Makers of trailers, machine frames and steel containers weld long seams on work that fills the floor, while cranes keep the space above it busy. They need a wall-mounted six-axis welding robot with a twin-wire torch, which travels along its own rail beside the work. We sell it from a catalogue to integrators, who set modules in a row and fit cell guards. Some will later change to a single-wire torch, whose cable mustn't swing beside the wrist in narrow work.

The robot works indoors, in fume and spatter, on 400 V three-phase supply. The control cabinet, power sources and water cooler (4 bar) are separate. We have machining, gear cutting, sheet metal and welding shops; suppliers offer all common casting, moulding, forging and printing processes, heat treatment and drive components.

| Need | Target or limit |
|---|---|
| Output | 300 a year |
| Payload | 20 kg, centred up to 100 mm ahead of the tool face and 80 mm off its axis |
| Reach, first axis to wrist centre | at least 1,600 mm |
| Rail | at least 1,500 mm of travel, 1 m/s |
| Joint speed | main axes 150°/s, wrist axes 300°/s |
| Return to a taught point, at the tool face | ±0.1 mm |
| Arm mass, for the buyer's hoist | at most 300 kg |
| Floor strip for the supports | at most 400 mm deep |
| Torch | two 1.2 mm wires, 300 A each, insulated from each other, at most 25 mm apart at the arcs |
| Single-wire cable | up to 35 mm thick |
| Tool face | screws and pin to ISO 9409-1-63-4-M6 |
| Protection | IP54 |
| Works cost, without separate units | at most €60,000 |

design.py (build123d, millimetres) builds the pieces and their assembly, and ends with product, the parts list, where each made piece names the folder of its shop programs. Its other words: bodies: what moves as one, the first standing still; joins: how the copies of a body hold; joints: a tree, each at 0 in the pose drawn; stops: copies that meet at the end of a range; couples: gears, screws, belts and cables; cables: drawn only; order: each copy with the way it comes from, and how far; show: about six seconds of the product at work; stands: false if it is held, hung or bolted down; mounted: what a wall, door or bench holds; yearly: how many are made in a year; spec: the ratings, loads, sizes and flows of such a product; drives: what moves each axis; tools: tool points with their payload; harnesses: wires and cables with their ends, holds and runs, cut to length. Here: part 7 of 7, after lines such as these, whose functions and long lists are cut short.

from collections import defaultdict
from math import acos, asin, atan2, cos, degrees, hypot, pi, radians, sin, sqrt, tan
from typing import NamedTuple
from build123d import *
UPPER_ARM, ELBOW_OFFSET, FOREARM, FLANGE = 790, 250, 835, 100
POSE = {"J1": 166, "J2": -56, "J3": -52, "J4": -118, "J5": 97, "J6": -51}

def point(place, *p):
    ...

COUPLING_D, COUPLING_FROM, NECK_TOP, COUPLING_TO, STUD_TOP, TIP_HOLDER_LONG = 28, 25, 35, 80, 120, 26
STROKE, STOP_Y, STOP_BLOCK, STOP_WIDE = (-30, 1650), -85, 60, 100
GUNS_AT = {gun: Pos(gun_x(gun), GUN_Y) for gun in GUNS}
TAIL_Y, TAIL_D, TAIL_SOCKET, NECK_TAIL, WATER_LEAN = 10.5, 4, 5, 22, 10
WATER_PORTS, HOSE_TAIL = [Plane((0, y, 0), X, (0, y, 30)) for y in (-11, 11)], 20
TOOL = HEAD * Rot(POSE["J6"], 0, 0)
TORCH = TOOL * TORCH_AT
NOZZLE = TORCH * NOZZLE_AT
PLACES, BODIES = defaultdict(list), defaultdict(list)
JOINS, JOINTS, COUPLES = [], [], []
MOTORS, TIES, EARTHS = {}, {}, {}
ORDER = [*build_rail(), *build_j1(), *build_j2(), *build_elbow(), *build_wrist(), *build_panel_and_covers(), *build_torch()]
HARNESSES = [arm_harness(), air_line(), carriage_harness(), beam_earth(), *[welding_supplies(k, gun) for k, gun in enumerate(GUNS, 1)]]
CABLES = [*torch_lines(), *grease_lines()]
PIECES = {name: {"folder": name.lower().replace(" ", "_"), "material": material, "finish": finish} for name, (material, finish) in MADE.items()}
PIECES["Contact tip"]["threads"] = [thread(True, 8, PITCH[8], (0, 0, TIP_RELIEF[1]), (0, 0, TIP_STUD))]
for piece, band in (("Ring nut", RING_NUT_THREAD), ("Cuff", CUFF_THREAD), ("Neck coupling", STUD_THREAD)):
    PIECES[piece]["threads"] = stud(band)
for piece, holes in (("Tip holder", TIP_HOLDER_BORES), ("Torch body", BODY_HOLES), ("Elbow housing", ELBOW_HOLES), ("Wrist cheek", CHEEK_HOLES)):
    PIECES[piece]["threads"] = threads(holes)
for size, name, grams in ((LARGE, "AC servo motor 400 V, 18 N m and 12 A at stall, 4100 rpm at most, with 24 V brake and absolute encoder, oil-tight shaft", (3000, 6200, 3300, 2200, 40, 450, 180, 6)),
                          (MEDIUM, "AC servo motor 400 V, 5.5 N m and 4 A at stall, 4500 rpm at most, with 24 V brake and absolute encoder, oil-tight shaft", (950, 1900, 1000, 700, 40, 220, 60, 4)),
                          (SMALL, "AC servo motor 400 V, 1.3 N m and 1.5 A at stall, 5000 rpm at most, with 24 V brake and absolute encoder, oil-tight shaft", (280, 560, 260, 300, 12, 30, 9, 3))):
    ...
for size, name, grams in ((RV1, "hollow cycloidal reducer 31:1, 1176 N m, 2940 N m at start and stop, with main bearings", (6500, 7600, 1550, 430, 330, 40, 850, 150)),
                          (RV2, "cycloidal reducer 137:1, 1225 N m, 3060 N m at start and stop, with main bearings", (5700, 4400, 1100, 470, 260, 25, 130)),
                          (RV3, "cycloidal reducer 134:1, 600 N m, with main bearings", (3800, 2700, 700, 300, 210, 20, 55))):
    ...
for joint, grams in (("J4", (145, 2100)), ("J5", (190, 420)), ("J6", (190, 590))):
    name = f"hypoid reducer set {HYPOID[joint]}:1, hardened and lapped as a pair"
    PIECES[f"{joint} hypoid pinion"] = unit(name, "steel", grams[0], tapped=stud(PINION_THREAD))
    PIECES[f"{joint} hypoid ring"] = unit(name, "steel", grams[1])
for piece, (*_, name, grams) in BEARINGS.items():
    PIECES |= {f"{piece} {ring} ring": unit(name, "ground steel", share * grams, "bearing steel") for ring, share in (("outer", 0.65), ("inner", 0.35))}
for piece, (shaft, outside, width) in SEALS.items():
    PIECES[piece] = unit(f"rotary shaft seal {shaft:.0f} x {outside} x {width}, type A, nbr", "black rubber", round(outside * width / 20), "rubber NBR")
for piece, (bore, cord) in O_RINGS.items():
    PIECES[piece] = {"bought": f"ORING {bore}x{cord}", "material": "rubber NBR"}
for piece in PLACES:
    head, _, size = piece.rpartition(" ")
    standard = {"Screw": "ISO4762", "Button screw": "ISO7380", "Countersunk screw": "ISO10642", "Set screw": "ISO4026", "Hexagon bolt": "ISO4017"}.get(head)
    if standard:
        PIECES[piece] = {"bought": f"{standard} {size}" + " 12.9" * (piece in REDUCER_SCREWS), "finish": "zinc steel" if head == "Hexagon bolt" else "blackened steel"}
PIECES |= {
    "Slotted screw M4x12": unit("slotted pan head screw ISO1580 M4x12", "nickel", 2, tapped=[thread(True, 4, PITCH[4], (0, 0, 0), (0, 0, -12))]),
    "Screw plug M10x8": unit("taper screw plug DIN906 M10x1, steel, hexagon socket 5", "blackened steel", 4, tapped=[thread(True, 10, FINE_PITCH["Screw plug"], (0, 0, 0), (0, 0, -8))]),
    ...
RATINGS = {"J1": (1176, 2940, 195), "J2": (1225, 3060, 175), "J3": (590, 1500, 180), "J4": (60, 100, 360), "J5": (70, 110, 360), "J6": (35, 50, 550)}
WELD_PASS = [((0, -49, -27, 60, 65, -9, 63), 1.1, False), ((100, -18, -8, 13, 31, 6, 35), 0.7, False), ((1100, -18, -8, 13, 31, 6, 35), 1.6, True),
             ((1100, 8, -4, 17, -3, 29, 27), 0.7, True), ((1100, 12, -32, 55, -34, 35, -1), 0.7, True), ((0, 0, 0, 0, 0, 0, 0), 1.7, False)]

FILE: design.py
product = {
    "name": "Wall-mounted six-axis tandem welding robot on a rail",
    "yearly": 300,
    "pieces": PIECES,
    "bodies": dict(BODIES),
    "joins": JOINS,
    "joints": JOINTS,
    "couples": COUPLES,
    # The controller stops the carriage short of the buffers; past that the limit switch cuts the drive, and they take it from full speed.
    # The cell's fence guards arm, arc and rack
    "stops": [{"joint": "rail", "at": at, "between": [f"Striker-{k}", f"Rail buffer-{k}"]} for k, at in enumerate(STROKE, 1)],
    "drives": [{"joint": "rail", "by": ["Rail gearmotor-1", "Rail output shaft-1"], "rated": 1800, "peak": 4500, "speed": 1000, "brake": True},
               *[{"joint": joint, "by": [MOTORS[joint]["stator"], MOTORS[joint]["rotor"]], "rated": rated, "peak": peak, "speed": speed, "brake": True} | ({"with": "J5"} if joint == "J6" else {})
                 for joint, (rated, peak, speed) in RATINGS.items()]],
    "tools": [{"on": "Tool flange-1", "at": point(TOOL, FLANGE, 0, 0), "payload_kg": 20}],
    "harnesses": HARNESSES,
    "cables": CABLES,
    "order": ORDER,
    "show": [{"move": dict(zip(("rail", *POSE), values)), "seconds": seconds, "steady": welding} for values, seconds, welding in WELD_PASS],
    "stands": False,
    "mounted": [copy for copy in BODIES["beam"] if copy.startswith(("Foot plate", "Floor anchor"))],
    "spec": {"grams": 250000 + 7000 + 225000 + 750000, "watts": 1000, "ip": 54,
             "flows": [{"of": "water", "bar": 4, "bore": 3.5} | {mouth: point(NOZZLE * tail.location, 0, 0, HOSE_TAIL - 2) for mouth, tail in zip(("in", "out"), WATER_PORTS)},
                       *[{"of": "water", "bar": 4, "bore": 1.8} | {mouth: point(TORCH * at, 0, y, COUPLING_TO + NECK_TAIL - 2) for mouth, y in (("in", TAIL_Y), ("out", -TAIL_Y))} for at in GUNS_AT.values()]]},
}
